We have a tender coming from a public health insurer for people who can't steer with their hands, many of whom can only blink reliably. They need a powered wheelchair driven by blinks. The headset and the phone app already exist: the headset talks to the phone, and the phone sends driving commands by Bluetooth. The phone is 150 x 72 x 8 mm and has to stay in the rider's view. The same chair must also drive by hand, because some riders keep a thumb. Plan for 300 a year.

Riders weigh up to 136 kg and many can't hold their trunk or head up. The seat should tilt at least 15 degrees under power, and a helper should be able to lay the back down by another 25. It mustn't drive with the rider lying back. Keep it within 700 mm wide when driving straight, 1,100 mm long without leg rests, and 130 kg empty. It should do 7 km/h by hand control, never more than 3 km/h by blinks, and 25 km on a charge. It has to start on a 1 in 10 ramp 20 m long, stay there with the power off, and cross 35 mm thresholds both ways. If the phone link dies it must stop within half a metre. A helper needs a stop within reach, and must be able to push the chair when it's dead. It'll be out in the rain. The clinics hang their own leg rests, left and right, on 19 mm pins 80 mm long. The insurer wants ISO 7176 test reports with the bid.

We're a welding and sheet metal shop with good lathes. Two limits: our deburring tumbler takes no sheet over 300 mm long, and our gear hob cuts plain spur and helical gears only.

The designer's answer:

**What the brief loads the chair with**

I assume a 110 kg chair, so 246 kg with the rider, or about 600 N on each of four wheels. For jolts I take three times that. On the ramp the chair needs 246 × 9.81 × (0.10 + 0.02 rolling) = 290 N, which is 25 N m at each 350 mm drive wheel. The back must take a body leaning on it: 830 N on the backrest and 200 N on the headrest.

**Batteries between the wheels, motors lying fore and aft**

Two sealed 12 V, 60 Ah gel blocks weigh 41 kg, so they go low between the drive wheels. Each is 260 mm long. A motor in line with the axle would be simplest, but motor and brake are 157 mm long. Starting at the tyre's inner face, 224 mm from the middle, they would leave only 134 mm between the two motors before any gears are added. I therefore turn the motors fore and aft and drive the wheels through worm gears. The bay is then 270 mm wide outside, and the chair 612 mm over its tyres.

The drive wheels are at the rear and the casters in front. A caster sweeps about 185 mm round its stem and still clears the power module on the bay's front wall.

**A worm that lets the chair be pushed**

The reduction is 25:1, with a two-start worm and 50 teeth of module 2. The lead angle is atan(2/8.1) = 14 degrees, against a friction angle at rest of 7 to 9 degrees, so the wheel can turn the worm. A single-start worm of the same diameter would have 7 degrees and could lock, and a dead chair would then need a clutch. The price is that the gear doesn't hold the chair. A spring-applied brake on each motor does that, with a hand lever to release it.

The worm wheel is throated, so its teeth bear along a line. Our hob can't cut that, so we buy it. The case bore is 116 mm for a 105 mm wheel: the wheel enters 5 mm low, passes under the worm and rises into mesh.

Each motor gives 0.95 N m rated, so 0.95 × 25 × 0.8 = 19 N m at the wheel. From rest at 60 A it gives about 60 N m. The ramp's 25 N m is a third above the rating, for 36 s if the 20 m are driven at 2 km/h. The motors' heating in that time is to be worked out and tested; a long hill is beyond them.

**Springs, thresholds and tipping**

Each gearbox is bolted to an 8 mm S355 trailing arm on bronze bushes. A 50 x 25 mm tube carries the wheel's overhung moment to a pivot hub 70 mm long. A 20 N/mm spring gives 21 mm of travel at the wheel. With the springs bottomed, the bay's rear edge still stands about 45 mm off the floor, enough for a 35 mm threshold.

The anti-tip rollers hang 80 mm up, so the chair comes off a threshold onto its springs. They touch after about 21 degrees of backward tipping, or 15 with the springs bottomed.

The caster forks have one leg, so a wheel comes off after its cap and one nut. That leg is twisted when the wheel strikes a step. Under the crown, at 60 x 9.5 mm in S355, it yields near 335 N m (width × thickness² / 3 × shear yield, less the end effect), and near 250 just above the axle, where it is 47 mm wide. I estimate 200 N m for a strike at 3 km/h and 280 at 6, which would bend it.

**A seat for someone who can't sit up**

Side bolsters, back wings and a headrest hold the body. Tilting the whole seat keeps the hip angle, whereas reclining alone lets the rider slide. The rider's weight acts about 95 mm ahead of the tilt pivot, which makes 127 N m, and the seat adds about 30. A 3 kN self-locking actuator on a lever of at least 124 mm gives 370 N m. It uses 46 mm of stroke for 20 degrees.

Two bought recliner gears, joined by a shaft and a hand wheel, give 30 degrees in two and a half turns. An inclination switch in the back blocks driving once the back leans more than 30 degrees from upright, whether by tilt or recline.

**From blink to wheel**

The phone could command the power module directly. I choose instead an interface board that gives the hand control two analogue joystick voltages, so both ways of driving pass through one board, which also holds the blinks to their lower speed. A relay on the interface board must be fed with pulses, so a hung controller drops out by itself.

The hand control has a thumb joystick and sits on the right armrest. It swings out 124 degrees for transfers. Its power key and a stop button high on the backrest are in series with the main relay's coil, so either one cuts the motors and closes the brakes by wire. The phone stands on a short pole at the end of a tube arm, which is welded to the left armrest post and reaches forward past the pad. In the left leg rest socket the pole would shut out the clinics' leg rest. The pole is a 12 mm rod, sawn to suit the rider and held by a set screw.

**How the pieces are made at 300 a year**

Frames are laser-cut sheet and sawn or bent tube, mostly S235, with S355 where bending governs. Bearing seats and pivot bores are finished after welding. The seat's right pivot hub is 4 mm shorter than the left and floats on its sleeve, which takes up frame error. Sheets over 300 mm, such as the seat pan and bay door, have their edges broken on the router because the tumbler can't take them.

Wheels and gear cases are sand-cast A356, which asks for draft and machining stock. The battery cover and the back's shell are vacuum-formed over one-sided tools. Caps, mudguards and the hand control's shells are injection-moulded. Motors, brakes, actuator, recliners, power module and joystick are bought.

**Wiring, assembly and service**

The battery leads are 10 mm², and the plus lead passes through an 80 A fuse to the module. The bus lead runs to the interface box behind the cushion, along the right seat rail, up the armrest post and into the hand control, with slack under its pivot. M12 plugs let the hand control come off with its leads.

We weld and coat the frames, build the gearboxes, hang them on their arms and fit the wheels. Batteries slide in from the rear, then the seat frame is hinged on. For a battery change, the cover and a door with five screws come off and the seat stays on.

**Check against the brief**

- Rider of 136 kg: not shown yet. Only the tilt drive and the threshold strike have sums here; frames, shafts, bushes and backrest are to be worked out at the loads above, jolts included, then strength and fatigue tested.
- Width: met, 612 mm driving straight. The casters swing further out while it turns.
- Length: met, about 990 mm from hand control to anti-tip rollers, with seat level and back up.
- Mass: 110 kg is an estimate, without the changes that this list calls for; to be tested on the scales.
- Speed by hand: met, 125 rpm at the wheel gives 8.2 km/h.
- Speed by blinks: I set 2 km/h in the electronics; to be tested.
- Range: 1,150 usable Wh over 25 km allows 46 Wh/km, and level rolling needs about 21; to be tested.
- Ramp: starting is met, 686 N against 290. Motor heating, and the 80 A fuse at start-up peaks, to be tested.
- Holding on the ramp: met, the brakes hold 2 × 2.5 × 25 / 0.175 = 714 N against 240.
- Thresholds: missed at 3 km/h; at a crawl to be tested, and upward only with a short run-up. The rider alone puts 850 N on the casters, which need 0.95 times that, 808 N, to climb from rest; the drives push 686. Backward, the drive wheels lead: with at least 600 N on a lever of 105 mm, each needs at least 63 N m from rest, against 60, so they need the run-up too. What a strike does to the swing arms is to be worked out. A strike at 3 km/h, 4.5 kN on a caster's axle 189 mm below the chassis arm, makes 850 N m. That is about 440 MPa in the arm's 35 x 2.5 mm S235 tube, which bends, and the 20 mm stem sees about 900. The chassis arms, caster stems, fork legs and caster axles must be made stronger, sized for a strike at full hand speed; their sizes are to be worked out, and this adds mass.
- Stop on a lost link: about 0.1 m once the relay drops; the whole chain to be tested.
- Helper's stop: met, by the button about 920 mm up on the backrest. Pushing by hand: possible by the lead angle; effort to be tested. The backrest alone gives a helper nothing to grip, so two handles are welded to the back hoop, about 890 mm up, with the stop button between them. On a slope the brakes mustn't be released without a second helper at these handles: the ramp pulls with 240 N, and the brake levers sit low, ahead of the drive wheels.
- Trunk and head support: bolsters, wings and headrest; to be tested with riders. This rider could fall out when the brakes close, so we fit a lap and a chest belt to every chair before delivery; the model shows only what holds them. The chest belt hangs on two knobs behind the backrest. The lap belt's ends are held by an M8 screw in each recliner bracket, and come up between wing and bolster. The belts' paths, the screws and the knobs are to be tested.
- Tilt and recline: met, 20 and 30 degrees. Raising the back again with one helper: missed. It has to be wound up with the rider's weight off it, and a lone helper can't hold up a limp trunk and wind, so a longer, removable crank that turns outside the left side guard must replace the hand wheel. Its length, and whether the gears and their 8 mm shaft bear its torque, are to be worked out. Tipping with both at their ends, above all on the ramp, to be tested.
- No driving while lying back: met by the switch, which opens at 30 degrees; laid down by 25, the back leans 42, or 36 with the chair facing down the ramp. The switch's angle to be tested.
- Phone in view: its clip opens from 55 to 85 mm and takes the 72 mm phone; the view and the arm's steadiness to be tested with riders.
- Leg rests: met for the pins. Both sockets take the 19 mm pin, 90 mm deep. The phone's pole ends 150 mm above the left one, so an 80 mm pin lifts out with 70 mm to spare. Whatever the leg rest carries above its pin must fit in that, and the rest must clear the casters, which sweep about 120 mm ahead of the sockets: the clinics must give us its sizes.
- Rain and ISO 7176: to be tested. The reports belong in the bid, so the strengthened chair must be built and tested before the bid goes in.

The model that follows has neither the stronger chassis arms and caster parts nor the crank that this list calls for, and mustn't be released without them.

design.py (build123d, millimetres) builds the pieces and their assembly, and ends with product, the parts list, where each made piece names the folder of its shop programs. Its other words: bodies: what moves as one, the first standing still; joins: how the copies of a body hold; joints: a tree, each at 0 in the pose drawn; stops: copies that meet at the end of a range; loops: pins that close a linkage; couples: gears, screws, belts and cables; rolls: how it runs on the floor; springs: their two ends; cables: drawn only; order: each copy with the way it comes from, and how far; show: about six seconds of the product at work; along: threaded on before the wire is fixed; bends: pressed aside as the other moves; carries: the load of its use; yearly: how many are made in a year; spec: the ratings, loads, sizes and flows of such a product; drives: what moves each axis; tools: tool points with their payload. Part 1 of 5:

FILE: design.py
"""Blink-controlled powered wheelchair: rear drive, sprung gearmotors, tilting car seat, control pod and phone pole."""

import functools
from math import asin, atan2, cos, degrees, hypot, pi, radians, sin, sqrt, tan

from build123d import *

# x runs to the rider's left and y to the rear; the origin lies on the floor under the rear axle.

SIDES = (1, -1)  # left, right

# Stock sheet
GAUGE_18, GAUGE_14, GAUGE_11 = 1.21, 1.9, 3.04
PLATE_5, PLATE_6, PLATE_8, PLATE_10 = 4.76, 6.35, 7.94, 9.53

# Metric screws: pitch, clearance hole; ball bearings: bore, outside, width
PITCH = {4: 0.7, 5: 0.8, 6: 1.0, 8: 1.25, 10: 1.5, 12: 1.75, 16: 1.0, 22: 1.0}
CLEAR = {4: 4.5, 5: 5.5, 6: 6.6, 8: 9, 10: 11, 12: 13}
CLINCH = {5: (6.4, 8.7, 2), 6: (8.7, 11, 4)}  # self-clinching nuts: hole, body, height
BEARINGS = {"6001": (12, 28, 8), "6004": (20, 42, 12), "6202": (15, 35, 11)}
BEARING_GRIP, PLUG_GRIP = 0.01, 0.08  # interference: seats k5 and N7 at ball bearings
SEAT_6004, SEAT_6202 = ((BEARINGS[name][1] - BEARING_GRIP) / 2 for name in ("6004", "6202"))

# Wheels: tyre radius and half width, bead seat, flange radius, half width between the flanges
AXLE_Z, WHEEL_X = 175, 265
DRIVE = dict(r=AXLE_Z, half=41, seat=101.5, flange=111, bead=25, spoke=46, window=(52, 92), bolts=92, m=6, grooves=30)
CASTER = dict(r=127, half=33, seat=76, flange=84, bead=19, spoke=31, window=(35, 68), bolts=67, m=5, grooves=24)
SPOKES, RIM_LIP, RIM_DOME, RIM_WALL, RIM_EDGE, TREAD, CAST_STOCK = 5, 5, 5, 4.5, 0.5, 2.5, 2
DRIVE_CAP_D, CASTER_CAP_D, CAP_H, CAP_WALL = 68, 42, 14, 2
CAP_BARB, CAP_BARB_Z, CAP_GROOVE, CAP_GROOVE_DEPTH = 0.4, -10.3, (-10.2, -13.7), 0.6  # the caps snap into the hubs
CAP_SLOT, SHUT_OFF = 9.8, 4  # the slots' mouths; where a mould's halves shut on each other, edges lean so many degrees
HUB_BOLTS_R, HUB_SPIGOT_D, HUB_FACE, HUB_WEB, HUB_TOP = 25, 32, 2, 8, 9.5
DRIVE_SPOKE_TURN, CASTER_SPOKE_TURN = -21.6, 5

# Casters
STEM_X, STEM_Y, TRAIL = 233, -509, 55
CASTER_YAW = {1: -7, -1: -15}
HOUSING_D, HOUSING_Z, HOUSING_H = 46, 286, 61
STEM_GAP, BEARING_GAP = 29, 17  # between the two 6004 of a stem, and between the two 6202 of a caster hub
CASTER_HUB_END, JOURNAL_L = -31, 2 * 11 + BEARING_GAP - 2
CROWN_Z, CROWN_Y, CROWN_X, LEG_X, FORK_BEND = 265, (-21, 39), 21, 38, 22
FORK_T, CROWN_CORNER, STEM_HOLE, AXLE_STUD = PLATE_10, 16, 51 / 64 * 25.4, 26  # the stem's hole takes an inch drill after bending
STEM_D, STEM_COLLAR_D, STEM_FILLET, STEM_THREAD, AXLE_COLLAR_D = 20, 25, 0.5, 21, 20
STEM_STACK, STEM_WASHER = 2 * 12 + STEM_GAP, (30, 10.5, 2.5)
GUARD_AT, GUARD_R, GUARD_CROWN, GUARD_HALF, GUARD_WALL, GUARD_SPAN = (43, 104), 160, 52, 36, 2.5, (-48, 175)
GUARD_SCREWS, GUARD_SEAT, GUARD_LAND = [(-10, 19), (10, 19)], CROWN_Z - 2.5, 1.2  # the land blunts the rim's lower edge
GUARD_GATE = (0, CROWN_Y[1] + 7)  # behind the fork's crown, under the cowl
COWL_Z, COWL_WALL, COWL_GAP, COWL_ARCH = 238, 2, 0.6, LEG_X + 3
COWL = dict(rows=[(-36, -54, 32, 46, 0.55), (6, -54, 33, 47, 0.55), (56, -54, 31, 46, 0.55)], ends=(26, 30), full=0.55)

# Chassis
ARM_X, ARM_D, ARM_WALL, ARM_BEND_R = 200, 35, 2.5, 55
ARM_START_Z, ARM_KNEE, ARM_SLOPE, ARM_LENGTH = 316, (-455, 322), 11, 236
CHANNELS, CHANNEL_L, CHANNEL_BOLTS, CHANNEL_REACH = (54, 192), 74, (-19, 19), 12  # along the arm, from its knee
BAY_X, BAY_FRONT, BAY_REAR, BAY_Z, BAY_WALL_TOP = 132, -240, 132, 72, 335
BAY_OUT, FLOOR_TOP = BAY_X + GAUGE_11, BAY_Z + GAUGE_14
REAR_SCREWS = [(147, 145), (147, 270)]
SPINE_X, BEAM, BEAM_Z, BEAM_HALF = 25.5, 30, 296, 200
PIVOT_BAR_D, PIVOT_BAR_HALF, PIVOT_SOCKET, PIVOT_THREAD = 25, 136, 20, 18  # each sleeve stands in a socket of its bar
PIVOT_D, BUSH_D, BUSH_FLANGE, PIVOT_HUB_D, PIVOT_HUB_L, PIVOT_PLAY = 18, 24, 2, 32, 70, 0.2  # a hub carries the swing tube's whole width and its weld
PIVOT_FIT, SHORT_HUB_L = 0.1, PIVOT_HUB_L - 4  # the seat's right hub is short and floats on its sleeve, which takes up the frame's welding
PIVOT_SLEEVE_L = PIVOT_SOCKET + PIVOT_HUB_L + 2 * (BUSH_FLANGE + PIVOT_PLAY)
PIVOT_HUB_X = PIVOT_BAR_HALF + PIVOT_PLAY + BUSH_FLANGE
SWING_PIVOT, TILT_PIVOT = (-222, 150), (-195, 376)
TIP_TUBE, TIP_H, TIP_Y, TIP_Z, ROLLER_D, ROLLER_W = 20, 30, (85, 235), 115, 70, 22  # off a step, the chair lands on its springs before its rollers
TIP_TOP = TIP_Z + TIP_H / 2  # the bay side's rear flange stands on the tube, and is welded to it
COVER_HALF, COVER_Y, COVER_Z, COVER_TOP, COVER_WALL, TAIL_POST_H = 215, (-165, 152), 303, 345, 2.5, 25
COVER_SEAMS, COVER_STEP, COVER_RAMP = (-70, 45), 0.8, (60, 90)  # shroud, lid and tail are one forming, which steps up at each seam
LID_TOP, TAIL_TOP = COVER_TOP + COVER_STEP, BEAM_Z + BEAM + TAIL_POST_H + COVER_WALL
COVER_TAIL = TAIL_TOP - 2 * COVER_STEP
KNOB_AT, KNOB_WASHER = (175, -30), (24, 6.4, 1.5)  # the rubber washer keeps a knob from shaking loose

# Rear suspension
SPRING_AT, SPRING_Z, SPRING_L, SPRING_D, SPRING_WIRE, SPRING_FREE, SPRING_COILS = (178, 105), 168, 120, 44, 5.5, 132, 8
BAY_TOOLING, SPINE_TOOLING = [(y, z) for y in (-205, 100) for z in (TIP_Z, 265)], [(-335, 137), (-335, 325)]  # holes that hold the plates while their edges are broken
SPIGOT_H, SPIGOT_FLANGE, BUFFER_D, BUFFER_H, SWING_RANGE = 41, 4, 25, 15, 5.5
SWING_TUBE_H, SWING_TUBE_SPAN, CASE_LIFT = 25, (8, 155), 25  # the tube's ends, from the pivot; the gearbox goes in raised, and is lowered between arm and cheek

# Worm gearbox, 25:1, packed with a grease that is safe for bronze, about its output axis (X to the rear, Y up)
GEAR_X, CENTRES, MODULE, TEETH, STARTS, PRESSURE_ANGLE, BACKLASH = 179, 58.1, 2, 50, 2, 20, 0.2
WHEEL_PITCH_R, WORM_PITCH = MODULE * TEETH / 2, pi * MODULE
WORM_PITCH_R, WORM_LEAD = CENTRES - WHEEL_PITCH_R, STARTS * WORM_PITCH  # a lead angle of 14 degrees: with the brakes released the chair can be pushed
WORM_HALF, WORM_NECK, WORM_SHOULDER, WORM_END, TONGUE = 18, 37, 42, 76, (4, 7)
WHEEL_R, WHEEL_HALF, WHEEL_RIM_R, WHEEL_WEB = 52.5, 7, 42, 6
WHEEL_HUB_D, WHEEL_NOSE_D, SHAFT_COLLAR = 34, 25, 11  # the hub's nose meets the inner ring only
CASE_R, CASE_BORE, CASE_HALF, CASE_TUBE_R, CASE_TUBE_END, CASE_FLANGE = 66, 116, 25, 22, 62, (-80, -70)  # the bore lets the wheel's rim pass under the worm
LOW_LUGS, HIGH_LUGS = ([(-x, y), (x, y)] for x, y in ((55, -59), (50, 88.6)))
LUGS, LUG_R, LEAD_IN = LOW_LUGS + HIGH_LUGS, 9.5, 1.5  # the O-rings enter over 30 degree chamfers of that depth
COVER_BOLTS_R, COVER_FACE, COVER_HUB, SHAFT_BEARING = 62, 30, 38, 17
SHIM, END_PLAY = 0.5, 0.1  # shims are picked from 0.1 to 1, to centre the wheel under the worm and leave each shaft this play
TRACK_D, TRACK_L = 25, 17  # a hardened ring: the seal runs on it, and the hub is clamped against it
HUB_START = SHAFT_BEARING + 12 + TRACK_L
SHAFT_SHOULDER, SHAFT_D, SHAFT_THREAD, SHAFT_END = HUB_START - 1, 17, 94.5, 114
WHEEL_KEY, HUB_KEY, KEY_GRIP = (6, 25, -3, 3.5), (5, 40, 70, 3), 0.02  # DIN 6885 A: width, length, middle, depth in the shaft; keyways P9
MOTOR_D, MOTOR_L, MOTOR_BOLTS, MOTOR_SPIGOT, BRAKE_D, BRAKE_L, BRAKE_BOLTS, LEVER_SWING = 80, 123, 32, 10, 66, 34, 28.5, 30

# Batteries and power module
BATTERY, TERMINAL, TERMINAL_H, LUG_T, LUG_L, LUG_BARREL = (260, 170, 205), (100, 50), 6, 1.5, 25, 9
BATTERY_PAD, PAD_GAP, BATTERY_PAD_Z, BATTERY_BLOCK, BATTERY_BLOCK_Z = (120, 25, 6), 4, 190, (80, 30, 50), 110  # the sponge at both ends is squeezed by a third
SLIDE_T, SLIDE_RAMP, PULL_STRAP_Z, WEBBING, BOOT_WALL = 3.8, 12, 140, (25, 1), 1.5  # hard strips guide the batteries at the sides and on top; their foam tape gives to a wide one
BATTERY_Y, BATTERY_TOP = [BAY_REAR + GAUGE_11 - PAD_GAP + 2 - k * BATTERY[1] for k in (1.5, 0.5)], FLOOR_TOP + BATTERY[2]
MODULE_AT, MODULE_SIZE, MODULE_FOOT = (83, BAY_FRONT, 170), (94, 45, 160), 10
MODULE_SCREWS = [(x, z) for x in (-35, 35) for z in (-62, 62)]
POWER_PLUGS, SIGNAL_PLUGS = [(-30, -31), (0, -31), (30, -31)], [(-20, -11), (20, -11)]
FUSE_Y, FUSE_BOLTS, FUSE_FOOT, LEAD_HOLE, STRAP_W, STRAP_EAR = -37, 32, 10, (83, 312), 25, 38

# Seat frame
RAIL, RAIL_X, RAIL_Z, RAIL_Y = 30, 215, 415, (-543, -176)
SLEEVE_D, SLEEVE_WALL, SLEEVE_HOLE = 12, 1.5, 12.2  # keep bolts from crushing a tube; their welds are dressed flush
BOSS_D, BOSS_HOLE = 18, 23 / 32 * 25.4  # bar that is welded through a tube, and its inch drill
RAIL_OUT, MEMBERS_Y = RAIL_X + RAIL / 2, (-515, -335, TILT_PIVOT[0])
RUNNER, RUNNER_X, RUNNER_Y, PAN_STUDS_Y, SOCKET_HOLE = (20, 15), 135, (-560, -30), (-470, -260, -135), 13
PAN_Z = RAIL_Z + RAIL / 2 + RUNNER[1]
PAN_TOP = PAN_Z + GAUGE_11
ACTUATOR_FOOT, ACTUATOR_EYE, PIN_D, TILT_RANGE = (-285, 100), (MEMBERS_Y[1], TILT_PIVOT[1]), 10, 20
SOCKET_Y, SOCKET_Z, SOCKET_D, SOCKET_DEPTH, RECEIVER_T, RECEIVER_SCREWS = -575, (372, 482), 19.5, 90, 25.4, (-530, -508)
RECEIVER_BACK = -548.5
REFLECTOR_Y = -476

# Upholstery. Rows: place along the pad, its two sides, its height, where its ridge lies between the sides
CLOTH, END_DRAFT = 0.8, 0.02
CUSHION = dict(rows=[(-612, -160, 160, 121, 0.5), (-520, -160, 160, 122, 0.5), (-350, -160, 160, 98, 0.5), (-150, -160, 160, 80, 0.5)], ends=(34, 30), full=0.97)
BOLSTER = dict(rows=[(-559, -39, 39, 154, 0.5), (-450, -39, 39, 156, 0.5), (-350, -38, 38, 120, 0.5), (-260, -30, 30, 90, 0.5), (-175, -29, 29, 74, 0.5)], ends=(40, 30), full=0.55)
BOLSTER_X = 199.5
BACK_PAD = dict(rows=[(-15, -124, 124, 50, 0.5), (110, -124, 124, 60, 0.5), (260, -124, 124, 48, 0.5), (405, -124, 124, 46, 0.5)], ends=(25, 14), full=1.0)
SHOULDER_PAD = dict(rows=[(406, -124, 124, 52, 0.5), (450, -124, 124, 54, 0.5), (497, -124, 124, 50, 0.5)], ends=(14, 28), full=1.0)
WING = dict(rows=[(-15, 125, 208, 80, 0.76), (25, 125, 208, 142, 0.73), (66, 125, 208, 180, 0.69), (125, 125, 208, 152, 0.64), (275, 125, 206, 86, 0.53), (420, 125, 190, 50, 0.5), (492, 125, 174, 42, 0.56)], ends=(14, 36), full=0.4)
HEADREST = dict(rows=[(-37, -147, 147, 149, 0.5), (17, -149, 149, 152, 0.5), (69, -147, 147, 149, 0.5)], ends=(30, 40), full=0.95, lean=0.16)
CUSHION_SEAM, HEADREST_SEAM, WING_SEAM, WING_SEAM_SLANT = 140, 126, 190, 3.8  # covers are sewn from panels; seams run beside a pad's face, or along its ridge

# Backrest, about the recliner's axis (X up the back, Z forward)
RECLINE_AT, BACK_LEAN, RECLINE_RANGE, RECLINER_RATIO = (-105, 545), 17, 30, 30
BACK_BEAM, BACK_TUBE, BACK_WALL, BACK_LEG_Y, BACK_TOP = 30, 30, 2, 125, 460
BACK_PLATE_Z = BACK_BEAM / 2
BACK_PAD_Z = BACK_PLATE_Z + GAUGE_18
RECLINER_X, RECLINER_D, RECLINER_BOLTS, RECLINER_SHAFT = 214, 76, 26, 8
RECLINER_T = RAIL_OUT - RECLINER_X
RECLINER_STOP_R, RECLINER_STOP_ARC = 31, 20  # a lug of the fixed half ends the travel in a notch of the moving half
MOVING_HOLES, FIXED_HOLES, MOVING_PINS, FIXED_PINS, RECLINER_PIN = (0, 90, 270), (0, 120, 240), (45, 180, 315), (60, 180, 300), (8, 4)  # pins take the torque
BRACKET_BOLTS_Y, BRACKET_HOLE = (-279, -194), 10.4  # two M10 in tapped bosses of the rail
BELT_AT = (-155, 470)  # an M8 screw in each bracket holds an end of the lap belt
HAND_WHEEL_X, HAND_WHEEL_D, HAND_WHEEL_H = 236, 74, 26
SHELL_X, SHELL_HALF, SHELL_WALL, SHELL_SCREWS_X, RIVET_NUT = (24, 486), 168, 2, (90, 330), (6, 4, 10.5)
STRAP_KNOB_AT, SHELL_NOTCH_L = (368, 186), 44
HANDLE_X, HANDLE_D, HANDLE_L, GRIP_L = 385, 22, 135, 114  # push handles, from the axes of the hoop's legs to the rear
HEAD_ROD_Y, HEAD_ROD_D, HEAD_ROD_X, HEAD_KNEE, HEAD_NOD, HEAD_ROD_L, HEAD_ROD_R = 50, 10, 444, 506, 14, 100, 30
HEAD_GUIDE_D, HEAD_GUIDE_X, HEAD_SCREW_X = BOSS_D, (440, 490), 483  # the guides pass through the hoop's top tube, and are welded to both its walls
HEAD_PLATE, HEAD_PLATE_Z, HEAD_ROD_IN = (160, 70), 20, 8  # ties the rods and backs the foam; the foam begins that far beyond their knees
STOP_AT, LEAN_SWITCH_AT, LEAN_SWITCH, LEAN_STUDS = (410, 0), (410, -60), (20, 26, 14), 20  # on the back's rear, at an attendant's hand; inside it

# Armrests
POST, POST_LEAN, POST_AT, POST_SPAN = 25, 10, (-297, 665), (-285, -7)
POST_X = RAIL_OUT + PLATE_10 + POST / 2
POST_BOLTS, HEIGHT_HOLES, HEIGHT_PIN, SLIDER = (-34, 34), (-72, -97, -122), 8, 20
POST_FOOT_Y = POST_AT[0] - (POST_AT[1] - RAIL_Z) * tan(radians(POST_LEAN))
ARM_BAR_Z, ARM_BAR_Y, ARM_PAD_Y, ARM_PAD_W, ARM_PAD_H = 676, (-350, -250), (-485, -95), 66, 22
ARM_PAD_X, ARM_PAD_LIFT = 246, 2
ARM_SPINE = (40, 15, ARM_PAD_Y[1] - ARM_PAD_Y[0] - 20)  # a tube inside the pad
GUARD_ROD_D, GUARD_ROD_AT, GUARD_ROD_SLOPE, GUARD_ROD_L, GUARD_ROD_BEND, GUARD_ROD_R = 16, (-510, 585), 11.5, (385, 55), 42, 32

# Control pod, about the rear of its seam (X forward)
POD_BAR, POD_BAR_Z, POD_BRACKET_END, POD_BLOCK_Y = 20, 644, -396, (-502, -405)
POD_LINK_BOLTS, POD_PIVOT_Y, POD_LOCK_Y, LOCK_SLOT, LOCK_SLOT_TURN = (-463, -420), -386, -366, 8, 15  # with the thumb screw slack, the arm swings out on its pivot
POD_SWING = round(180 - 2 * degrees(atan2(POD_BAR / 2, POD_PIVOT_Y - POD_BLOCK_Y[1])) - 0.1, 1)  # until the block's heel meets the bracket
POD_AT, POD_PITCH, POD_WALL = (-516, 690), 6, 2.5
POD_STEM_D, POD_STEM_Y, POD_STEM_FOOT, POD_STEM_Z, POD_STEM_IN, POD_STEM_R, POD_STEM_SCREW = 12, -488, 600, -10, 55, 24, 42
POD_TOP = dict(rows=[(0, -39, 39, 27, 0.5), (50, -41, 41, 27, 0.5), (95, -42, 42, 15, 0.5), (130, -42, 42, 15, 0.5), (206, -39, 39, 19, 0.5)], ends=(34, 20), full=0.6)
POD_BOTTOM = dict(rows=[(0, -39, 39, 31, 0.5), (50, -41, 41, 39, 0.5), (95, -42, 42, 42, 0.5), (130, -42, 42, 39, 0.5), (206, -39, 39, 19, 0.5)], ends=(34, 20), full=0.6)
POD_KEEL, POD_KEEL_X, POD_GASKET = (30, 2), (72, 127), (1.5, 1)  # the keel's width and height; the seam's foam, free and squeezed
POD_SCREWS, POD_RIBS, POD_CABLES, POD_CABLE_WAY = [(30, -21), (30, 21), (188, 0)], (18, 53), [(66, -20), (66, 20)], (-2, 0, 1)
STICK_AT, STICK_BOLTS, STICK_RANGE, STICK_FLANGE, GAITER_LIP = (88, 0, -2), 26, 18, 8, (1.2, 1)  # the gaiter's lip, free and squeezed
SOCKET_AT, XLR_HOLE, XLR_FLANGE, XLR_SCREWS, XLR_DEPTH = (146, -39.5), 24, (31, 26, 2.5), [(-12, 9.5), (12, -9.5)], 20  # XLR panel socket, size D, IEC 61076-2-103
POWER_KEY_AT, POWER_KEY_WELL, POWER_KEY_L = (46, 0, 23.5), 23, 20  # the rider's stop and power switch lies flush in a well behind the joystick
POD_BOARD, POD_BOARD_AT, POD_BOARD_HOLES = (62, 56), (147, 0, 2.4), [(x, y) for x in (-26, 26) for y in (-23, 23)]
POD_PLUGS, STICK_PLUG, CHARGE_PLUG, POWER_KEY_PLUG = [(-15, -15), (-13, 16)], (-25, 0), (-9, 0), (-1, -22)  # sockets under the board
KEYS, LAMPS, BOARD_T = [(x, y) for x in (-15, 5) for y in (-10, 10)], [(21, y) for y in (-12, -6, 0, 6, 12)], 1.6
KEY_D, KEY_TOP, KEY_SWITCH_H, KEY_GAP, KEY_WEB, KEY_POCKET_R, KEYPAD_H, KEYPAD_SQUEEZE = 10, 14, 5, 0.2, 0.8, 6.1, 3.4, 0.5  # above the board
LIGHT_PIPE, LAMP_ROOM, POD_CABLE_D, POD_CABLE_Z, BOARD_PILOT = (3, 11), 1.5, 5, 35, 7.3

# Blink interface
BOX, BOX_Y, BOX_WALL, BOX_DRAFT, BOX_BOLTS = (160, 120, 60), -85, 3, 1, [(-45, 38), (45, 38)]
BOX_LID_SCREWS, BOX_CORES, BOX_LID, BOX_GASKET = [(x, y) for x in (-69, 0, 69) for y in (-49, 49)], 30, 5, (2, 1.4)  # the lid's foam, free and squeezed
BOX_FILLET, BOX_RIB_FILLET, BOX_GATE_HOLE = BOX_WALL / 2, 1.8, 14  # at the floor, at the ribs' roots; in the seat pan, for the stub of the box's sprue
BOX_PORTS, BOX_PORT_Z, PORT_IN, PORT_PLUG_L = [(-1, -31), (-1, -9), (-1, 13), (1, 13)], 45, 10, 44  # M12 sockets in the end walls: module, pod, pod's signals, backrest
BLINK_BOARD, BLINK_BOARD_AT, BLINK_BOARD_HOLES = (120, 68), (0, -10, 9), [(x, y) for x in (-55, 55) for y in (-29, 29)]
PORT_PLUGS_X = {-1: -42, 1: 0}  # their leads' sockets on the board

# Phone pole, on an arm of the left armrest post; a leg rest's pin lifts out under it
POLE_D, POLE_FOOT, POLE_TOP = 12, 632, 731
PHONE_ARM, POLE_SLEEVE = (20, 2), (22, 40)  # the arm's outside and wall; the sleeve's outside and length
HEAD_Z, HEAD_YAW, PHONE_AT, PHONE_ROLL, PHONE, WING_SCREW_Z = 706, 28, (-3, 0, 41), 7, (72, 8, 150), 70

FOOT = (Align.CENTER, Align.CENTER, Align.MIN)
HEAD = (Align.CENTER, Align.CENTER, Align.MAX)


# ---------------------------------------------------------------- sketches and frames
def at(origin, z=(0, 0, 1), x=None):
    """A frame with its z axis along z."""
    return Plane(origin=origin, z_dir=z, x_dir=x).location


def outward(side, x, y, z, spin=0):
    """A frame that looks out of one side of the chair; its x axis points up, turned rearward by spin."""
    return at((side * x, y, z), (side, 0, 0), (0, sin(radians(spin)), cos(radians(spin))))


def toward(start, angle, length):
    return (start[0] + length * cos(radians(angle)), start[1] + length * sin(radians(angle)))


def ring_of(radius, count, start=0):
    return [toward((0, 0), start + 360 * k / count, radius) for k in range(count)]


def outline(points, plane=Plane.XY):
    """A polygon; a third number rounds that corner."""
    with BuildSketch() as sketch:
        with BuildLine():
            Polyline(*[p[:2] for p in points], close=True)
        make_face()
        for x, y, radius in (p for p in points if len(p) > 2):
            fillet(sketch.vertices().sort_by_distance((x, y, 0))[0], radius)
    face = sketch.face()
    return plane * (face if face.normal_at().Z > 0 else -face)


def section(points):
    """Half the section of a round piece as (radius, z); a third number chamfers that corner."""
    with BuildSketch() as sketch:
        with BuildLine():
            Polyline(*[p[:2] for p in points], close=True)
        make_face()
        for r, z, size in (p for p in points if len(p) > 2):
            chamfer(sketch.vertices().sort_by_distance((r, z, 0))[0], size)
    return Plane.XZ * sketch.face()


def folded(points, thickness, radius, plane=Plane.XY):
    """The section of a bent sheet along its middle line, with that inside radius."""
    with BuildSketch() as sketch:
        with BuildLine():
            FilletPolyline(*points, radius=radius + thickness / 2)
        trace(line_width=thickness)
    return plane * sketch.sketch


def tapped(m, depth, through=False):
    """A tapped hole going down from z = 0, with its core hole running on three pitches."""
    core, deep = (m - PITCH[m]) / 2, depth + 3 * PITCH[m]
    end = [(0, -depth)] if through else [(core, -depth), (core, -deep), (0, -deep - 0.6 * core)]
    with BuildPart() as hole:
        revolve(section([(0, 0), (m / 2, 0), (m / 2, -depth), *end]), Axis.Z)
    return hole.part


def box_tube(width, height, wall, length):
    """Rectangular tube along z from 0."""
    with BuildPart() as tube:
        with BuildSketch():
            RectangleRounded(width, height, 1.5 * wall)
            RectangleRounded(width - 2 * wall, height - 2 * wall, 0.5 * wall, mode=Mode.SUBTRACT)
        extrude(amount=length)
    return tube.part


def bent_tube(points, radius, d, wall=0):
    """Tube or rod bent through those corner points."""
    with BuildPart() as tube:
        with BuildLine() as path:
            FilletPolyline(*points, radius=radius)
        with BuildSketch(Plane(points[0], z_dir=Vector(points[1]) - Vector(points[0]))):
            Circle(d / 2)
            if wall:
                Circle(d / 2 - wall, mode=Mode.SUBTRACT)
        sweep(path=path.wire())
    return tube.part


def sleeve(outside, inside, length, edge=0.3):
    with BuildPart() as part:
        revolve(section([(inside / 2, 0), (outside / 2, 0, edge), (outside / 2, length, edge), (inside / 2, length)]), Axis.Z)
    return part.part


def drafted(r, height, draft=1):
    """A boss or a core pin from z = 0, r at its foot; it widens as it rises, or narrows if draft is negative."""
    with BuildPart() as boss:
        Cone(r, r + height * tan(radians(draft)), height, align=FOOT)
    return boss.part


def evenly(rows, count):
    """Rows at even steps, on curves that pass through the given ones and never overshoot them."""
    steps = [hypot(b[0] - a[0], max(abs(v - u) for u, v in zip(a[1:4], b[1:4]))) for a, b in zip(rows, rows[1:])]
    rates = [[(v - u) / h for u, v in zip(a, b)] for a, b, h in zip(rows, rows[1:], steps)]
    slopes = [rates[0], *([2 * p * q / (p + q) if p * q > 0 else 0 for p, q in zip(a, b)] for a, b in zip(rates, rates[1:])), rates[-1]]
    out = []
    for i in range(count):
        s, k = i * sum(steps) / (count - 1), 0
        while k < len(steps) - 1 and s > steps[k]:
            s, k = s - steps[k], k + 1
        t, h = s / steps[k], steps[k]
        out.append([(1 + 2 * t) * (1 - t) ** 2 * a + t * (1 - t) ** 2 * h * p + t * t * (3 - 2 * t) * b + t * t * (t - 1) * h * q for a, b, p, q in zip(rows[k], rows[k + 1], slopes[k], slopes[k + 1])])
    return out


def hump(rows, ends, full, lean=0.02, inset=0, hand=1):
    """A smooth hump along x, from just under the plane z = 0. ends: how far each end is rounded; full: 0 an ellipse, 1 nearly square;
    lean: draft of its sides; inset: the same hump less a skin of that thickness; hand = -1 mirrors it."""
    laid = list(rows[1:-1])
    for way, (x, y0, y1, top, ridge), depth in zip((1, -1), (rows[0], rows[-1]), ends):
        nose = []
        for turn in (8, 20, 35, 50, 65, 78, 90):
            short = 1 - sin(radians(turn))
            narrow = min(depth, 0.36 * (y1 - y0)) * short
            nose.append((x + way * depth * (1 - cos(radians(turn))), y0 + narrow, y1 - narrow, top - min(depth, 0.7 * top) * short, ridge))
        laid = nose + laid if way > 0 else laid + nose[::-1]
    laid = evenly(laid, min(max(round((rows[-1][0] - rows[0][0]) / 14), 20), 36))
    wires = []
    for k, (x, y0, y1, top, ridge) in enumerate(laid):
        before, after = laid[max(k - 1, 0)], laid[min(k + 1, len(laid) - 1)]
        run = after[0] - before[0]
        rise, spread = atan2(after[3] - before[3], run), atan2((after[2] - after[1] - before[2] + before[1]) / 2, run)
        x += inset * sin((rise + spread) / 2)
        y0, y1, top = y0 + inset * cos(spread), y1 - inset * cos(spread), top - inset * cos(rise)
        y, a, c, foot = y0 + ridge * (y1 - y0), 0.39 + 0.6 * full, 0.795 + 0.205 * full, -2
        arcs, tilt = [], END_DRAFT * (1 - 2 * k / (len(laid) - 1))
        for edge in (y0, y1):
            inward = min(lean * top, 0.4 * abs(y - edge)) * (1 if edge < y else -1)
            controls = [(edge, foot), (edge + inward * a, a * top), (y + c * (edge + inward - y), c * top), (y + a * (edge + inward - y), top), (y, top)]
            arcs.append(Edge.make_bezier(*[(x + tilt * v, hand * u, v) for u, v in controls]))
        wires.append(Wire([*arcs, Edge.make_line((x + tilt * foot, hand * y1, foot), (x + tilt * foot, hand * y0, foot))]))
    return Solid.make_loft(wires)


def pad(**shape):
    return hump(**shape).split(Plane.XY)


def hollow_pad(shape, wall, hand=1):
    with BuildPart() as skin:
        add(pad(**shape, hand=hand))
        add(pad(**shape, inset=wall, hand=hand), mode=Mode.SUBTRACT)
    return skin.part


def footprint(shape, inset=0):
    """A hump's outline on z = 0, as lines and arcs."""
    with BuildSketch() as sketch:
        with BuildLine():
            for edge in pad(**shape, inset=inset).faces().sort_by(Axis.Z)[0].edges():
                count = 1 if edge.length < (edge @ 1 - edge @ 0).length + 0.05 else 14
                for k in range(count):
                    start, middle, end = (tuple(edge @ ((k + t) / count))[:2] for t in (0, 0.5, 1))
                    if (Vector(*middle) - (Vector(*start) + Vector(*end)) / 2).length < 0.06 or count == 1:
                        Line(start, end)
                    else:
                        ThreePointArc(start, middle, end)
        make_face()
    face = sketch.face()
    return face if face.normal_at().Z > 0 else -face


# ---------------------------------------------------------------- standard parts
def make_screw(kind, m, length):
    """ISO 4762 cap, ISO 7380 button, ISO 4017 hexagon, ISO 4026 set and pan-head tapping screws."""
    tip = 0.8 * m if kind == "tapping" else 0.6
    with BuildPart() as screw:
        revolve(section([(0, 0), (m / 2, 0), (m / 2, tip - length), (0.1 * m if kind == "tapping" else m / 2 - tip, -length), (0, -length)]), Axis.Z)
        top = {"cap": m, "button": 0.55 * m, "hexagon": 0.66 * m, "set": 0, "tapping": 0.83 * m}[kind]
        if kind == "cap":
            r = {4: 3.5, 5: 4.25, 6: 5, 8: 6.5, 12: 9}[m]
            revolve(section([(0, 0), (r, 0), (r, top, 0.1 * m), (0, top)]), Axis.Z)
        elif kind == "hexagon":
            with BuildSketch():
                RegularPolygon({6: 5, 8: 6.5}[m], 6, major_radius=False)
            extrude(amount=top)
        elif kind != "set":
            r = 0.95 * m if m < 6 else 0.875 * m
            with BuildSketch(Plane.XZ):
                with BuildLine():
                    Polyline((0.4 * m, top), (0, top), (0, 0), (r, 0), (r, 0.25 * top))
                    RadiusArc((r, 0.25 * top), (0.4 * m, top), -1.1 * m)
                make_face()
            revolve(axis=Axis.Z)
        if kind != "hexagon":
            with BuildSketch(Plane.XY.offset(top)):
                if kind == "tapping":
                    Rectangle(0.7 * m, 0.18 * m)
                    Rectangle(0.18 * m, 0.7 * m)
                else:
                    RegularPolygon({"cap": 0.39, "button": 0.31, "set": 0.25}[kind] * m, 6, major_radius=False)
            extrude(amount=-0.4 * m, mode=Mode.SUBTRACT)
    return screw.part


def make_nut(m, nylon=True, height=None):
    flats, body, whole = {5: (8, 4.7, 6.2), 6: (10, 5.2, 7), 8: (13, 6.8, 9.2), 12: (18, 10.8, 14.4)}[m]
    with BuildPart() as nut:
        with BuildSketch():
            RegularPolygon(flats / 2, 6, major_radius=False)
        extrude(amount=height or body)
        if nylon:
            with Locations((0, 0, body)):
                Cone(0.47 * flats, 0.4 * flats, whole - body, align=FOOT)
        Hole(m / 2)
    return nut.part


def make_ring(outside, inside, height):
    """Washers, seals and other plain rings."""
    with BuildPart() as ring:
        Cylinder(outside / 2, height, align=FOOT)
        if inside:
            Hole(inside / 2)
    return ring.part


def make_bearing_ring(name, inner):
    bore, outside, width = BEARINGS[name]
    race = bore + 0.32 * (outside - bore)
    land, edge = (bore + outside - race) / 2, 0.3 if bore < 15 else 0.6
    with BuildPart() as ring:
        if inner:
            revolve(section([(bore / 2, 0, edge), (race / 2, 0), (race / 2, width), (bore / 2, width, edge)]), Axis.Z)
        else:  # with its balls and seals
            revolve(section([(outside / 2, 0), (outside / 2, width), (land, width), (land, width - 0.3), (race / 2 + 0.05, width - 0.3), (race / 2 + 0.05, 0.3), (land, 0.3), (land, 0)]), Axis.Z)
    return ring.part


def make_o_ring(bore, cord):
    """As it lies in a bore of that size."""
    with BuildPart() as ring:
        Torus(bore / 2 - 0.4 * cord, cord / 2)
    return ring.part


def make_clinch_nut(m):
    shank, body, height = CLINCH[m]
    with BuildPart() as nut:
        Cylinder(body / 2, height, align=FOOT)
        Cylinder(shank / 2, 0.9, align=HEAD)
        Hole(m / 2)
    return nut.part


def make_rivet_nut():
    d, start, length = RIVET_NUT
    with BuildPart() as nut:  # without the bulge that setting raises behind the wall
        revolve(section([(2.4, 0), (d / 2, 0), (d / 2, -length), (2, -length), (2, -start), (2.4, -start)]), Axis.Z)
    return nut.part


def make_shoulder_screw():
    r = HEIGHT_PIN / 2 - 0.02
    with BuildPart() as screw:  # ISO 7379
        revolve(section([(0, 5.5), (6.5, 5.5, 0.6), (6.5, 0), (r, 0), (r, -POST), (3, -POST), (3, -POST - 11, 0.6), (0, -POST - 11)]), Axis.Z)
        with BuildSketch(Plane.XY.offset(5.5)):
            RegularPolygon(2, 6, major_radius=False)
        extrude(amount=-3.3, mode=Mode.SUBTRACT)
    return screw.part


def make_cable_tie():
    with BuildPart() as tie:
        Cylinder(POD_CABLE_D / 2 + 1, 2.5)
        Box(POD_CABLE_D / 2 + 4, 4, 4, align=(Align.MIN, Align.CENTER, Align.CENTER))
        Hole(POD_CABLE_D / 2)
    return tie.part


def make_key(key):
    width, length = key[:2]
    with BuildPart() as part:
        with BuildSketch():
            SlotOverall(length, width)
        extrude(amount=width)
    return part.part


def make_circlip():
    with BuildPart() as clip:
        with BuildSketch():
            Circle(8)
            Circle(4, mode=Mode.SUBTRACT)
            with Locations((8, 0)):
                Rectangle(16, 6.5, mode=Mode.SUBTRACT)
        extrude(amount=1)
    return clip.part


def make_round_plug(d, wall):
    with BuildPart() as plug:
        revolve(section([(0, 3), (d / 2, 3, 1.5), (d / 2, 0), ((d + PLUG_GRIP) / 2 - wall, 0), ((d + PLUG_GRIP) / 2 - wall, -10, 0.5), (d / 2 - wall - 2, -10), (d / 2 - wall - 2, 0), (0, 0)]), Axis.Z)
    return plug.part


def make_square_plug(width, height, wall):
    with BuildPart() as plug:
        with BuildSketch():
            RectangleRounded(width, height, 1.5 * wall)
        extrude(amount=3)
        with BuildSketch():
            RectangleRounded(width - 2 * wall + PLUG_GRIP, height - 2 * wall + PLUG_GRIP, wall)
            Rectangle(width - 4 * wall, height - 4 * wall, mode=Mode.SUBTRACT)
        extrude(amount=-8)
    return plug.part


def make_threaded_rod(m, length):
    with BuildPart() as rod:
        Cylinder(m / 2, length, align=HEAD)
        chamfer(rod.edges().sort_by(Axis.Z)[0], 0.6)
    return rod.part


def make_standoff():
    with BuildPart() as standoff:
        with BuildSketch():
            RegularPolygon(4.35, 6, major_radius=False)
        extrude(amount=TAIL_POST_H)
        Hole(3)
    return standoff.part


def make_buffer():
    with BuildPart() as buffer:  # rubber buffer with an M6 stud toward -z
        Cylinder(BUFFER_D / 2, BUFFER_H, align=FOOT)
        fillet(buffer.edges().sort_by(Axis.Z)[-1], 3)
        Cylinder(3, 18, align=HEAD)
    return buffer.part


def make_thumb_screw(d, height, length):
    with BuildPart() as knob:
        Cylinder(d / 2, height, align=FOOT)
        fillet(knob.edges().sort_by(Axis.Z)[-1], 3)
        with PolarLocations(d / 2 + 0.08 * d, 8):
            Cylinder(0.13 * d, height, align=FOOT, mode=Mode.SUBTRACT)
        Cylinder(3, length, align=HEAD)
    return knob.part


def make_wing_screw():
    with BuildPart() as screw:
        Cylinder(6, 12, align=FOOT)
        extrude(outline([(-6, 6), (6, 6), (14, 28, 5), (-14, 28, 5)], Plane.XZ), 3, both=True)
        Cylinder(3, 14, align=HEAD)
    return screw.part


def make_panel_socket():
    with BuildPart() as socket:  # IEC 61076-2, M12
        revolve(section([(0, -PORT_IN), (4.5, -PORT_IN), (4.5, -9), (6, -9), (6, 13, 0.5), (0, 13)]), Axis.Z)
        with BuildSketch():
            RegularPolygon(7.5, 6, major_radius=False)
        extrude(amount=3.5)
    return socket.part


def make_lead_plug():
    with BuildPart() as plug:  # on its socket
        revolve(section([(6, 5), (7.5, 5, 0.5), (7.5, 18, 0.5), (6.5, 18), (6.5, 34), (4, PORT_PLUG_L), (0, PORT_PLUG_L), (0, 13), (6, 13)]), Axis.Z)
    return plug.part


def make_grommet():
    with BuildPart() as grommet:
        revolve(section([(10, -2), (15, -2), (15, 0), (12.5, 0), (12.5, GAUGE_14), (15, GAUGE_14), (15, GAUGE_14 + 2), (10, GAUGE_14 + 2)]), Axis.Z)
    return grommet.part


# ---------------------------------------------------------------- wheels
def tyre_body(size, under=0):
    """The carcass; under: so far beneath its tread."""
    r, half, flange, bead = size["r"] - under, size["half"] - under, size["flange"], size["bead"]
    shoulder, belly = r - 0.36 * half, flange + 0.45 * (r - flange)
    with BuildPart() as body:
        with BuildSketch(Plane.XZ):
            with BuildLine():
                Polyline((flange + 0.3, bead), (0.98 * size["seat"], bead), (0.98 * size["seat"], -bead), (flange + 0.3, -bead))  # stretched onto the rim
                for way in SIDES:
                    Line((flange + 0.3, way * bead), (flange + 1, way * (bead + 5)))
                    Bezier((flange + 1, way * (bead + 5)), (belly, way * (1.23 * half)), (shoulder, way * 0.8 * half))
                Bezier((shoulder, 0.8 * half), (r + 0.12 * half, 0.4 * half), (r + 0.12 * half, -0.4 * half), (shoulder, -0.8 * half))
            make_face()
        revolve(axis=Axis.Z)
    return body.part


def make_tyre(size):
    r, half, count = size["r"], size["half"], size["grooves"]
    with BuildPart() as groove:  # one slanting groove, from the middle over the shoulder
        extrude(outline([(-1.5, -6), (1.5, -6), (half * 0.8 + 1.5, half), (half * 0.8 - 2.5, half)], Plane.YZ.offset(r + 1)), -0.6 * half - 3)
        add(tyre_body(size, TREAD), rotation=(0, 0, 180), mode=Mode.SUBTRACT)
    with BuildPart() as tyre:
        add(tyre_body(size))
        grooves = [groove.part, mirror(groove.part, Plane.XY, mode=Mode.PRIVATE).rotate(Axis.Z, 180 / count)]
        add([g.rotate(Axis.Z, 360 * k / count) for g in grooves for k in range(count)], mode=Mode.SUBTRACT)
    return tyre.part


def rim_window(size):
    inner, outer = size["window"]
    with BuildSketch() as window:
        Circle(outer)
        with Locations((inner, 0)):
            Rectangle(outer, 2 * outer, align=(Align.MIN, Align.CENTER), mode=Mode.INTERSECT)
        for way in SIDES:
            with Locations(Rotation(0, 0, way * 180 / SPOKES) * Pos(0, way * (outer - size["spoke"] / 2))):
                Rectangle(3 * outer, 2 * outer, mode=Mode.SUBTRACT)
        fillet(window.vertices(), 3.5)
    return window.sketch


def rim_casting(size, hub_r, hub_end, pockets):
    """Five spokes between hub and barrel, with their machining stock, parted under the spokes. pockets: in the hub, as radius, mouth and floor."""
    seat, flange, bead = size["seat"], size["flange"] + CAST_STOCK, size["bead"]
    face, crest, parting, foot, draft = bead + RIM_LIP, bead + RIM_LIP + RIM_DOME, bead - CAST_STOCK, -bead - CAST_STOCK, tan(radians(2))
    with BuildPart() as hollow:  # inside the barrel, round the bosses of the ring's screws
        with Locations((0, 0, foot)):
            add(drafted(seat - RIM_WALL, parting - foot, -1.5), rotation=(0, 0, 180 / SPOKES))
            with PolarLocations(size["bolts"], SPOKES):
                add(drafted(size["m"] + 2, parting - foot, 1.5), mode=Mode.SUBTRACT)
        fillet([e for e in hollow.edges() if e.geom_type not in (GeomType.CIRCLE, GeomType.LINE)], 5)
    with BuildPart() as rim:
        revolve(outline([(0, crest), (hub_r, crest), (flange - CAST_STOCK, face), (flange - 0.3, face), (flange, parting), (seat + 1.5 + draft * (parting - foot), parting, 3), (seat + 1.5, foot), (0, foot)], Plane.XZ), Axis.Z)
        add(hollow.part, mode=Mode.SUBTRACT)
        root = hub_r + draft * (parting - hub_end)
        revolve(outline([(0, hub_end - CAST_STOCK), (hub_r, hub_end - CAST_STOCK), (root, parting, 3), (root + 4, parting), (root + 4, parting + 1), (0, parting + 1)], Plane.XZ), Axis.Z)
        window = extrude(Plane.XY.offset(crest + 1) * rim_window(size), parting - crest - 1, taper=3, mode=Mode.PRIVATE)  # the spokes' backs lie flat on the parting
        with PolarLocations(0, SPOKES, start_angle=180 / SPOKES):
            add(window, mode=Mode.SUBTRACT)
        for r, mouth, floor in pockets:
            revolve(outline([(0, mouth), (r, mouth), (r - draft * abs(mouth - floor), floor, 3), (0, floor)], Plane.XZ), Axis.Z, mode=Mode.SUBTRACT)
        if size is DRIVE:  # a flute in each spoke
            with BuildSketch(Plane.XY.offset(crest + 1)):
                with PolarLocations(0.68 * size["flange"], SPOKES):
                    SlotOverall(32, 11)
            extrude(amount=-5.5, taper=10, mode=Mode.SUBTRACT)
    return rim.part


def turned_rim(size, hub_r, hub_end, pockets):
    """The casting, less the stock on its flange, barrel and ends; the flange's edge is broken."""
    seat, flange, bead = size["seat"], size["flange"], size["bead"]
    edge = bead + RIM_LIP - RIM_EDGE
    with BuildPart() as rim:
        add(rim_casting(size, hub_r, hub_end, pockets))
        revolve(section([(0, hub_end), (hub_r + 3, hub_end), (hub_r + 3, -bead), (seat, -bead), (seat, bead), (flange, bead), (flange, edge), (flange - 20, edge + 20), (0, edge + 20)]), Axis.Z, mode=Mode.INTERSECT)
    return rim.part


DRIVE_HUB_CASTING = (42, HUB_FACE, [(DRIVE_CAP_D / 2 - 1 - CAST_STOCK, 36, 23)])
CASTER_HUB_CASTING = (25, CASTER_HUB_END, [(13, CASTER_HUB_END - CAST_STOCK, 4)])
CASTER_BEARINGS = (CASTER_HUB_END, CASTER_HUB_END + 11 + BEARING_GAP)


def cap_seat(d, crest):
    """Corners of a hub's bore, from the ledge under its cap to the top."""
    r, (top, foot) = d / 2, CAP_GROOVE
    return [(r, crest - CAP_H), (r, crest + foot), (r + CAP_GROOVE_DEPTH, crest + foot), (r + CAP_GROOVE_DEPTH, crest + top), (r, crest + top), (r, crest - RIM_EDGE), (r + RIM_EDGE, crest), (0, crest)]


def make_drive_rim():
    crest = DRIVE["bead"] + RIM_LIP + RIM_DOME
    with BuildPart() as rim:
        add(turned_rim(DRIVE, *DRIVE_HUB_CASTING))
        revolve(section([(0, HUB_FACE), (HUB_SPIGOT_D / 2, HUB_FACE), (HUB_SPIGOT_D / 2, HUB_FACE + HUB_WEB), (DRIVE_CAP_D / 2 - 1.2, HUB_FACE + HUB_WEB),
                         (DRIVE_CAP_D / 2 - 1.2, crest - CAP_H), *cap_seat(DRIVE_CAP_D, crest)]), Axis.Z, mode=Mode.SUBTRACT)
        with PolarLocations(HUB_BOLTS_R, SPOKES):
            Hole(CLEAR[6] / 2)
        with Locations(*[at((*p, -DRIVE["bead"]), (0, 0, -1)) for p in ring_of(DRIVE["bolts"], SPOKES)]):
            add(tapped(DRIVE["m"], 14), mode=Mode.SUBTRACT)
    return rim.part


def make_caster_rim():
    crest, (low, high) = CASTER["bead"] + RIM_LIP + RIM_DOME, CASTER_BEARINGS
    with BuildPart() as rim:
        add(turned_rim(CASTER, *CASTER_HUB_CASTING))
        revolve(section([(0, low), (18, low), (SEAT_6202, low + 0.5), (SEAT_6202, low + 11), (15, low + 11), (15, high), (SEAT_6202, high), (SEAT_6202, high + 11), (18.5, high + 12), (18.5, crest - CAP_H),
                         *cap_seat(CASTER_CAP_D, crest)]), Axis.Z, mode=Mode.SUBTRACT)  # seats for two 6202
        with Locations(*[at((*p, -CASTER["bead"]), (0, 0, -1)) for p in ring_of(CASTER["bolts"], SPOKES)]):
            add(tapped(CASTER["m"], 14), mode=Mode.SUBTRACT)
    return rim.part


def make_rim_ring(size):
    with BuildPart() as ring:
        with BuildSketch() as sketch:
            Circle(size["flange"])
            Circle(size["seat"] - RIM_WALL, mode=Mode.SUBTRACT)
            with PolarLocations(size["bolts"], SPOKES):
                Circle(size["m"] + 3)
            fillet([v for v in sketch.vertices() if abs(hypot(v.X, v.Y) - size["seat"] + RIM_WALL) < 0.01], 5)
            with PolarLocations(size["bolts"], SPOKES):
                Circle(CLEAR[size["m"]] / 2, mode=Mode.SUBTRACT)
        extrude(amount=PLATE_5)
    return ring.part


def cap_body(d):
    r = d / 2
    with BuildPart() as body:
        revolve(section([(0, 0), (r - 0.3, 0, 0.8), (r - 0.1, CAP_BARB_Z), (r + CAP_BARB, CAP_BARB_Z), (r - 0.3, -CAP_H), (0, -CAP_H)]), Axis.Z)
    return body.part


def cap_slots(d):
    """They part the skirt into springy fingers."""
    with BuildPart() as slots:
        with BuildSketch(Plane.XY.offset(-CAP_H)):
            with PolarLocations(d / 2, d // 5):
                Rectangle(6, CAP_SLOT)
        extrude(amount=CAP_H - CAP_WALL, taper=SHUT_OFF)
    return slots.part


def make_hub_cap(d):
    with BuildPart() as cap:
        add(cap_body(d))
        with Locations((0, 0, -CAP_H)):
            add(drafted(d / 2 - 1.3, CAP_H - CAP_WALL, -1.5), mode=Mode.SUBTRACT)
        add(cap_slots(d), mode=Mode.SUBTRACT)
    return cap.part


def make_drive_hub():
    start, width = GEAR_X + HUB_START - WHEEL_X, HUB_KEY[0]
    with BuildPart() as hub:
        revolve(section([(SHAFT_D / 2, start, 0.5), (17, start, 1), (17, HUB_FACE - 10), (33, HUB_FACE - 10, 0.5), (33, HUB_FACE, 0.5), (HUB_SPIGOT_D / 2 - 0.03, HUB_FACE), (HUB_SPIGOT_D / 2 - 0.03, HUB_TOP, 0.8), (SHAFT_D / 2, HUB_TOP, 0.5)]), Axis.Z)
        with PolarLocations(HUB_BOLTS_R, SPOKES):
            Hole(3)
        Box(SHAFT_D / 2 + width - HUB_KEY[3] + 0.3, width, 120, align=(Align.MIN, Align.CENTER, Align.CENTER), mode=Mode.SUBTRACT)
    return hub.part


# ---------------------------------------------------------------- casters (z from the floor, y along the trail)
def make_caster_housing(stock=0):
    """stock: left in the seats until it is welded."""
    high, seat = 12 + STEM_GAP, SEAT_6004 - stock
    with BuildPart() as housing:  # seats for two 6004
        revolve(section([(seat, 0, 0.5 + stock), (HOUSING_D / 2, 0, 0.5), (HOUSING_D / 2, HOUSING_H, 0.3), (21.3, HOUSING_H, 0.3), (21.3, STEM_STACK + 1), (seat, STEM_STACK - 3 * stock), (seat, high),
                         (18, high), (18, 12), (seat, 12)]), Axis.Z)
    return housing.part


def make_stem_cap():
    with BuildPart() as cap:
        revolve(section([(0, 3), (HOUSING_D / 2, 3, 2), (HOUSING_D / 2, 0), (21.7, 0), (21.6, -6, 0.8), (19.9, -6), (19.8, 0.5), (0, 0.5)]), Axis.Z)
    return cap.part


STEM_COLLAR_H = HOUSING_Z - CROWN_Z - FORK_T
STEM_TOP = STEM_COLLAR_H + STEM_STACK - 0.5  # short of the upper bearing's face, so that the screw clamps both inner rings


def stem_blank():
    """From the crown's top: spigot, collar, and the journal for two 6004 and their spacer."""
    r = STEM_D / 2
    with BuildPart() as blank:
        revolve(section([(0, -FORK_T), (r, -FORK_T, 0.5), (r, 0), (STEM_COLLAR_D / 2, 0), (STEM_COLLAR_D / 2, STEM_COLLAR_H), (r, STEM_COLLAR_H), (r, STEM_TOP, 0.6), (0, STEM_TOP)]), Axis.Z)
    return blank.part


def make_caster_stem():
    with BuildPart() as stem:
        add(stem_blank())
        fillet(stem.edges().filter_by(GeomType.CIRCLE).filter_by_position(Axis.Z, STEM_COLLAR_H - 0.1, STEM_COLLAR_H + 0.1).sort_by(SortBy.RADIUS)[0], STEM_FILLET)
        with Locations((0, 0, STEM_TOP)):
            add(tapped(10, STEM_THREAD), mode=Mode.SUBTRACT)
    return stem.part


def make_stem_spacer():
    return sleeve(STEM_COLLAR_D, STEM_D + 0.2, STEM_GAP)

def make_stub_axle():
    collar = LEG_X + CASTER_HUB_END
    journal = collar + JOURNAL_L
    with BuildPart() as axle:  # from the fork's leg: M12, collar, journal for two 6202 and their spacer, M12
        revolve(section([(0, -AXLE_STUD), (6, -AXLE_STUD, 1.2), (6, -3), (4.7, -3), (4.7, 0), (AXLE_COLLAR_D / 2, 0), (AXLE_COLLAR_D / 2, collar), (7.5, collar), (7.5, journal, 0.6),
                         (4.7, journal), (4.7, journal + 3), (6, journal + 3), (6, journal + 20, 1.2), (0, journal + 20)]), Axis.Z)
    return axle.part


def make_fork(side):
    front, rear, middle = *CROWN_Y, -LEG_X - FORK_T / 2
    with BuildPart() as fork:
        extrude(folded([(middle, 90), (middle, CROWN_Z + FORK_T / 2), (CROWN_X, CROWN_Z + FORK_T / 2)], FORK_T, FORK_BEND, Plane.XZ), 100, both=True)
        extrude(outline([(front, 300), (front, 222, 30), (TRAIL - 14, 102, 18), (TRAIL + 24, 108, 18), (TRAIL + 2, 212, 30), (rear, 230, 20), (rear, 300)], Plane.YZ), 100, both=True, mode=Mode.INTERSECT)
        fillet(fork.edges().filter_by(Axis.Z).group_by(Axis.X)[-1], CROWN_CORNER)
        with Locations((0, 0, CROWN_Z)):
            Cylinder(STEM_HOLE / 2, FORK_T, align=FOOT, mode=Mode.SUBTRACT)
            with Locations(*GUARD_SCREWS):
                Cylinder(2, FORK_T, align=FOOT, mode=Mode.SUBTRACT)
        with Locations(at((middle, TRAIL, CASTER["r"]), (1, 0, 0))):
            Cylinder(6.15, FORK_T, mode=Mode.SUBTRACT)
        if side < 0:
            mirror(about=Plane.YZ, mode=Mode.REPLACE)
    return fork.part


def guard_drum(under=0, half=GUARD_HALF + 6):
    """The crowned drum on which the mudguard lies."""
    r = GUARD_R - under
    sag = half ** 2 / (2 * (GUARD_CROWN - under))
    with BuildPart() as drum:
        with BuildSketch(Plane((0, *GUARD_AT), x_dir=(1, 0, 0), z_dir=(0, 0, 1))):
            with BuildLine():
                Polyline((-half, r - sag), (-half, 0), (half, 0), (half, r - sag))
                Bezier((half, r - sag), (0, r + sag), (-half, r - sag))
            make_face()
        revolve(axis=Axis((0, *GUARD_AT), (1, 0, 0)))
    return drum.part.rotate(Axis((0, *GUARD_AT), (1, 0, 0)), -90)


def make_mudguard():
    (front, rear), base = GUARD_SPAN, CASTER["r"] + 20
    with BuildPart() as guard:
        add(guard_drum())
        extrude(outline([(x, y, 26) for x, y in ((-GUARD_HALF, front), (GUARD_HALF, front), (GUARD_HALF, rear), (-GUARD_HALF, rear))], Plane.XY.offset(base)), 130, taper=1, mode=Mode.INTERSECT)
        with Locations(*[(*p, CROWN_Z) for p in GUARD_SCREWS]):
            Cone(6.3, 6, 14, align=HEAD)  # bosses under the fork's crown
        with Locations((*GUARD_GATE, CROWN_Z)):
            Cone(4.5, 2.5, 2, align=HEAD)  # a level pad, on which the sprue is cut off
        add(guard_drum(GUARD_WALL), mode=Mode.SUBTRACT)
        chamfer(guard.faces().sort_by(SortBy.AREA)[-2:].sort_by(Axis.Z)[0].outer_wire().edges(), GUARD_LAND)
        with Locations(*[(*p, GUARD_SEAT) for p in GUARD_SCREWS]):
            Cone(3.9, 3.6, 12, align=HEAD, mode=Mode.SUBTRACT)
            Cylinder(2, 10, mode=Mode.SUBTRACT)
    return guard.part


def cowl_arch():
    """The room that a cowl leaves for the mudguard; its sides lean."""
    low, high = COWL_Z - 1, CROWN_Z + 5
    top = COWL_ARCH - (high - low) * tan(radians(SHUT_OFF))
    with BuildPart() as arch:
        add(guard_drum(-COWL_GAP))
        extrude(outline([(-COWL_ARCH, low), (COWL_ARCH, low), (top, high), (-top, high)], Plane.XZ), GUARD_R, both=True, mode=Mode.INTERSECT)
    return arch.part


def cowl_pilots():
    with BuildPart() as pilots:
        with Locations(*[(*p, CROWN_Z + FORK_T) for p in GUARD_SCREWS]):
            add(drafted(1.45, 8, -0.6))
    return pilots.part


def make_fork_cowl(side):
    frame = at((0, 0, COWL_Z), x=(0, 1, 0))
    with BuildPart() as bosses:
        with Locations(*[(*p, CROWN_Z + FORK_T) for p in GUARD_SCREWS]):
            add(drafted(3.5, 20))
        add(frame * pad(**COWL, inset=1, hand=-1), mode=Mode.INTERSECT)
    with BuildPart() as cowl:
        add(frame * hollow_pad(COWL, COWL_WALL, hand=-1))
        add(bosses.part)
        add(cowl_pilots(), mode=Mode.SUBTRACT)
        Cylinder(STEM_COLLAR_D / 2 + 2, 2 * HOUSING_Z, mode=Mode.SUBTRACT)
        add(cowl_arch(), mode=Mode.SUBTRACT)
        if side < 0:
            mirror(about=Plane.YZ, mode=Mode.REPLACE)
    return cowl.part


# ---------------------------------------------------------------- chassis (side plates in y and z of the chair)
def along_arm(length):
    return toward(ARM_KNEE, ARM_SLOPE, length)


def arm_frame(side, length):
    """On an arm's axis: z square to the arm and up, x outward."""
    return at((side * ARM_X, *along_arm(length)), (0, *toward((0, 0), ARM_SLOPE + 90, 1)), (side, 0, 0))


def arm_path(side):
    start, knee = Vector(side * STEM_X, STEM_Y, ARM_START_Z), Vector(side * ARM_X, *ARM_KNEE)
    return [start + (start - knee).normalized() * 8, knee, Vector(side * ARM_X, *along_arm(ARM_LENGTH))]


def make_chassis_arm(side):
    with BuildPart() as arm:
        add(bent_tube(arm_path(side), ARM_BEND_R, ARM_D, ARM_WALL))
        with Locations((side * STEM_X, STEM_Y, ARM_START_Z)):
            Cylinder(HOUSING_D / 2, 80, mode=Mode.SUBTRACT)
        with Locations(*[arm_frame(side, c + b) for c in CHANNELS for b in CHANNEL_BOLTS]):
            Cylinder(SLEEVE_HOLE / 2, 60, mode=Mode.SUBTRACT)
    return arm.part


def make_arm_sleeve():
    return make_ring(SLEEVE_D, SLEEVE_D - 2 * SLEEVE_WALL, ARM_D)


CHANNEL_HALF = ARM_D / 2 + 0.1
CROSS_TUBE_HALF = ARM_X - CHANNEL_HALF - GAUGE_11


def make_arm_channel():
    middle = CHANNEL_HALF + GAUGE_11 / 2
    with BuildPart() as channel:
        extrude(folded([(CHANNEL_REACH, middle), (-middle, middle), (-middle, -middle), (CHANNEL_REACH, -middle)], GAUGE_11, 3, Plane.XZ), CHANNEL_L / 2, both=True)
        fillet(channel.edges().filter_by(Axis.Z).group_by(Axis.X)[-1], 10)
        with Locations(*[(0, y) for y in CHANNEL_BOLTS]):
            Hole(CLEAR[8] / 2)
        with Locations(at((-middle, 0, 0), (1, 0, 0))):
            Cylinder(3, GAUGE_11, mode=Mode.SUBTRACT)  # vents the cross tube
    return channel.part


def make_cross_tube():
    return make_ring(ARM_D, ARM_D - 2 * ARM_WALL, 2 * CROSS_TUBE_HALF)
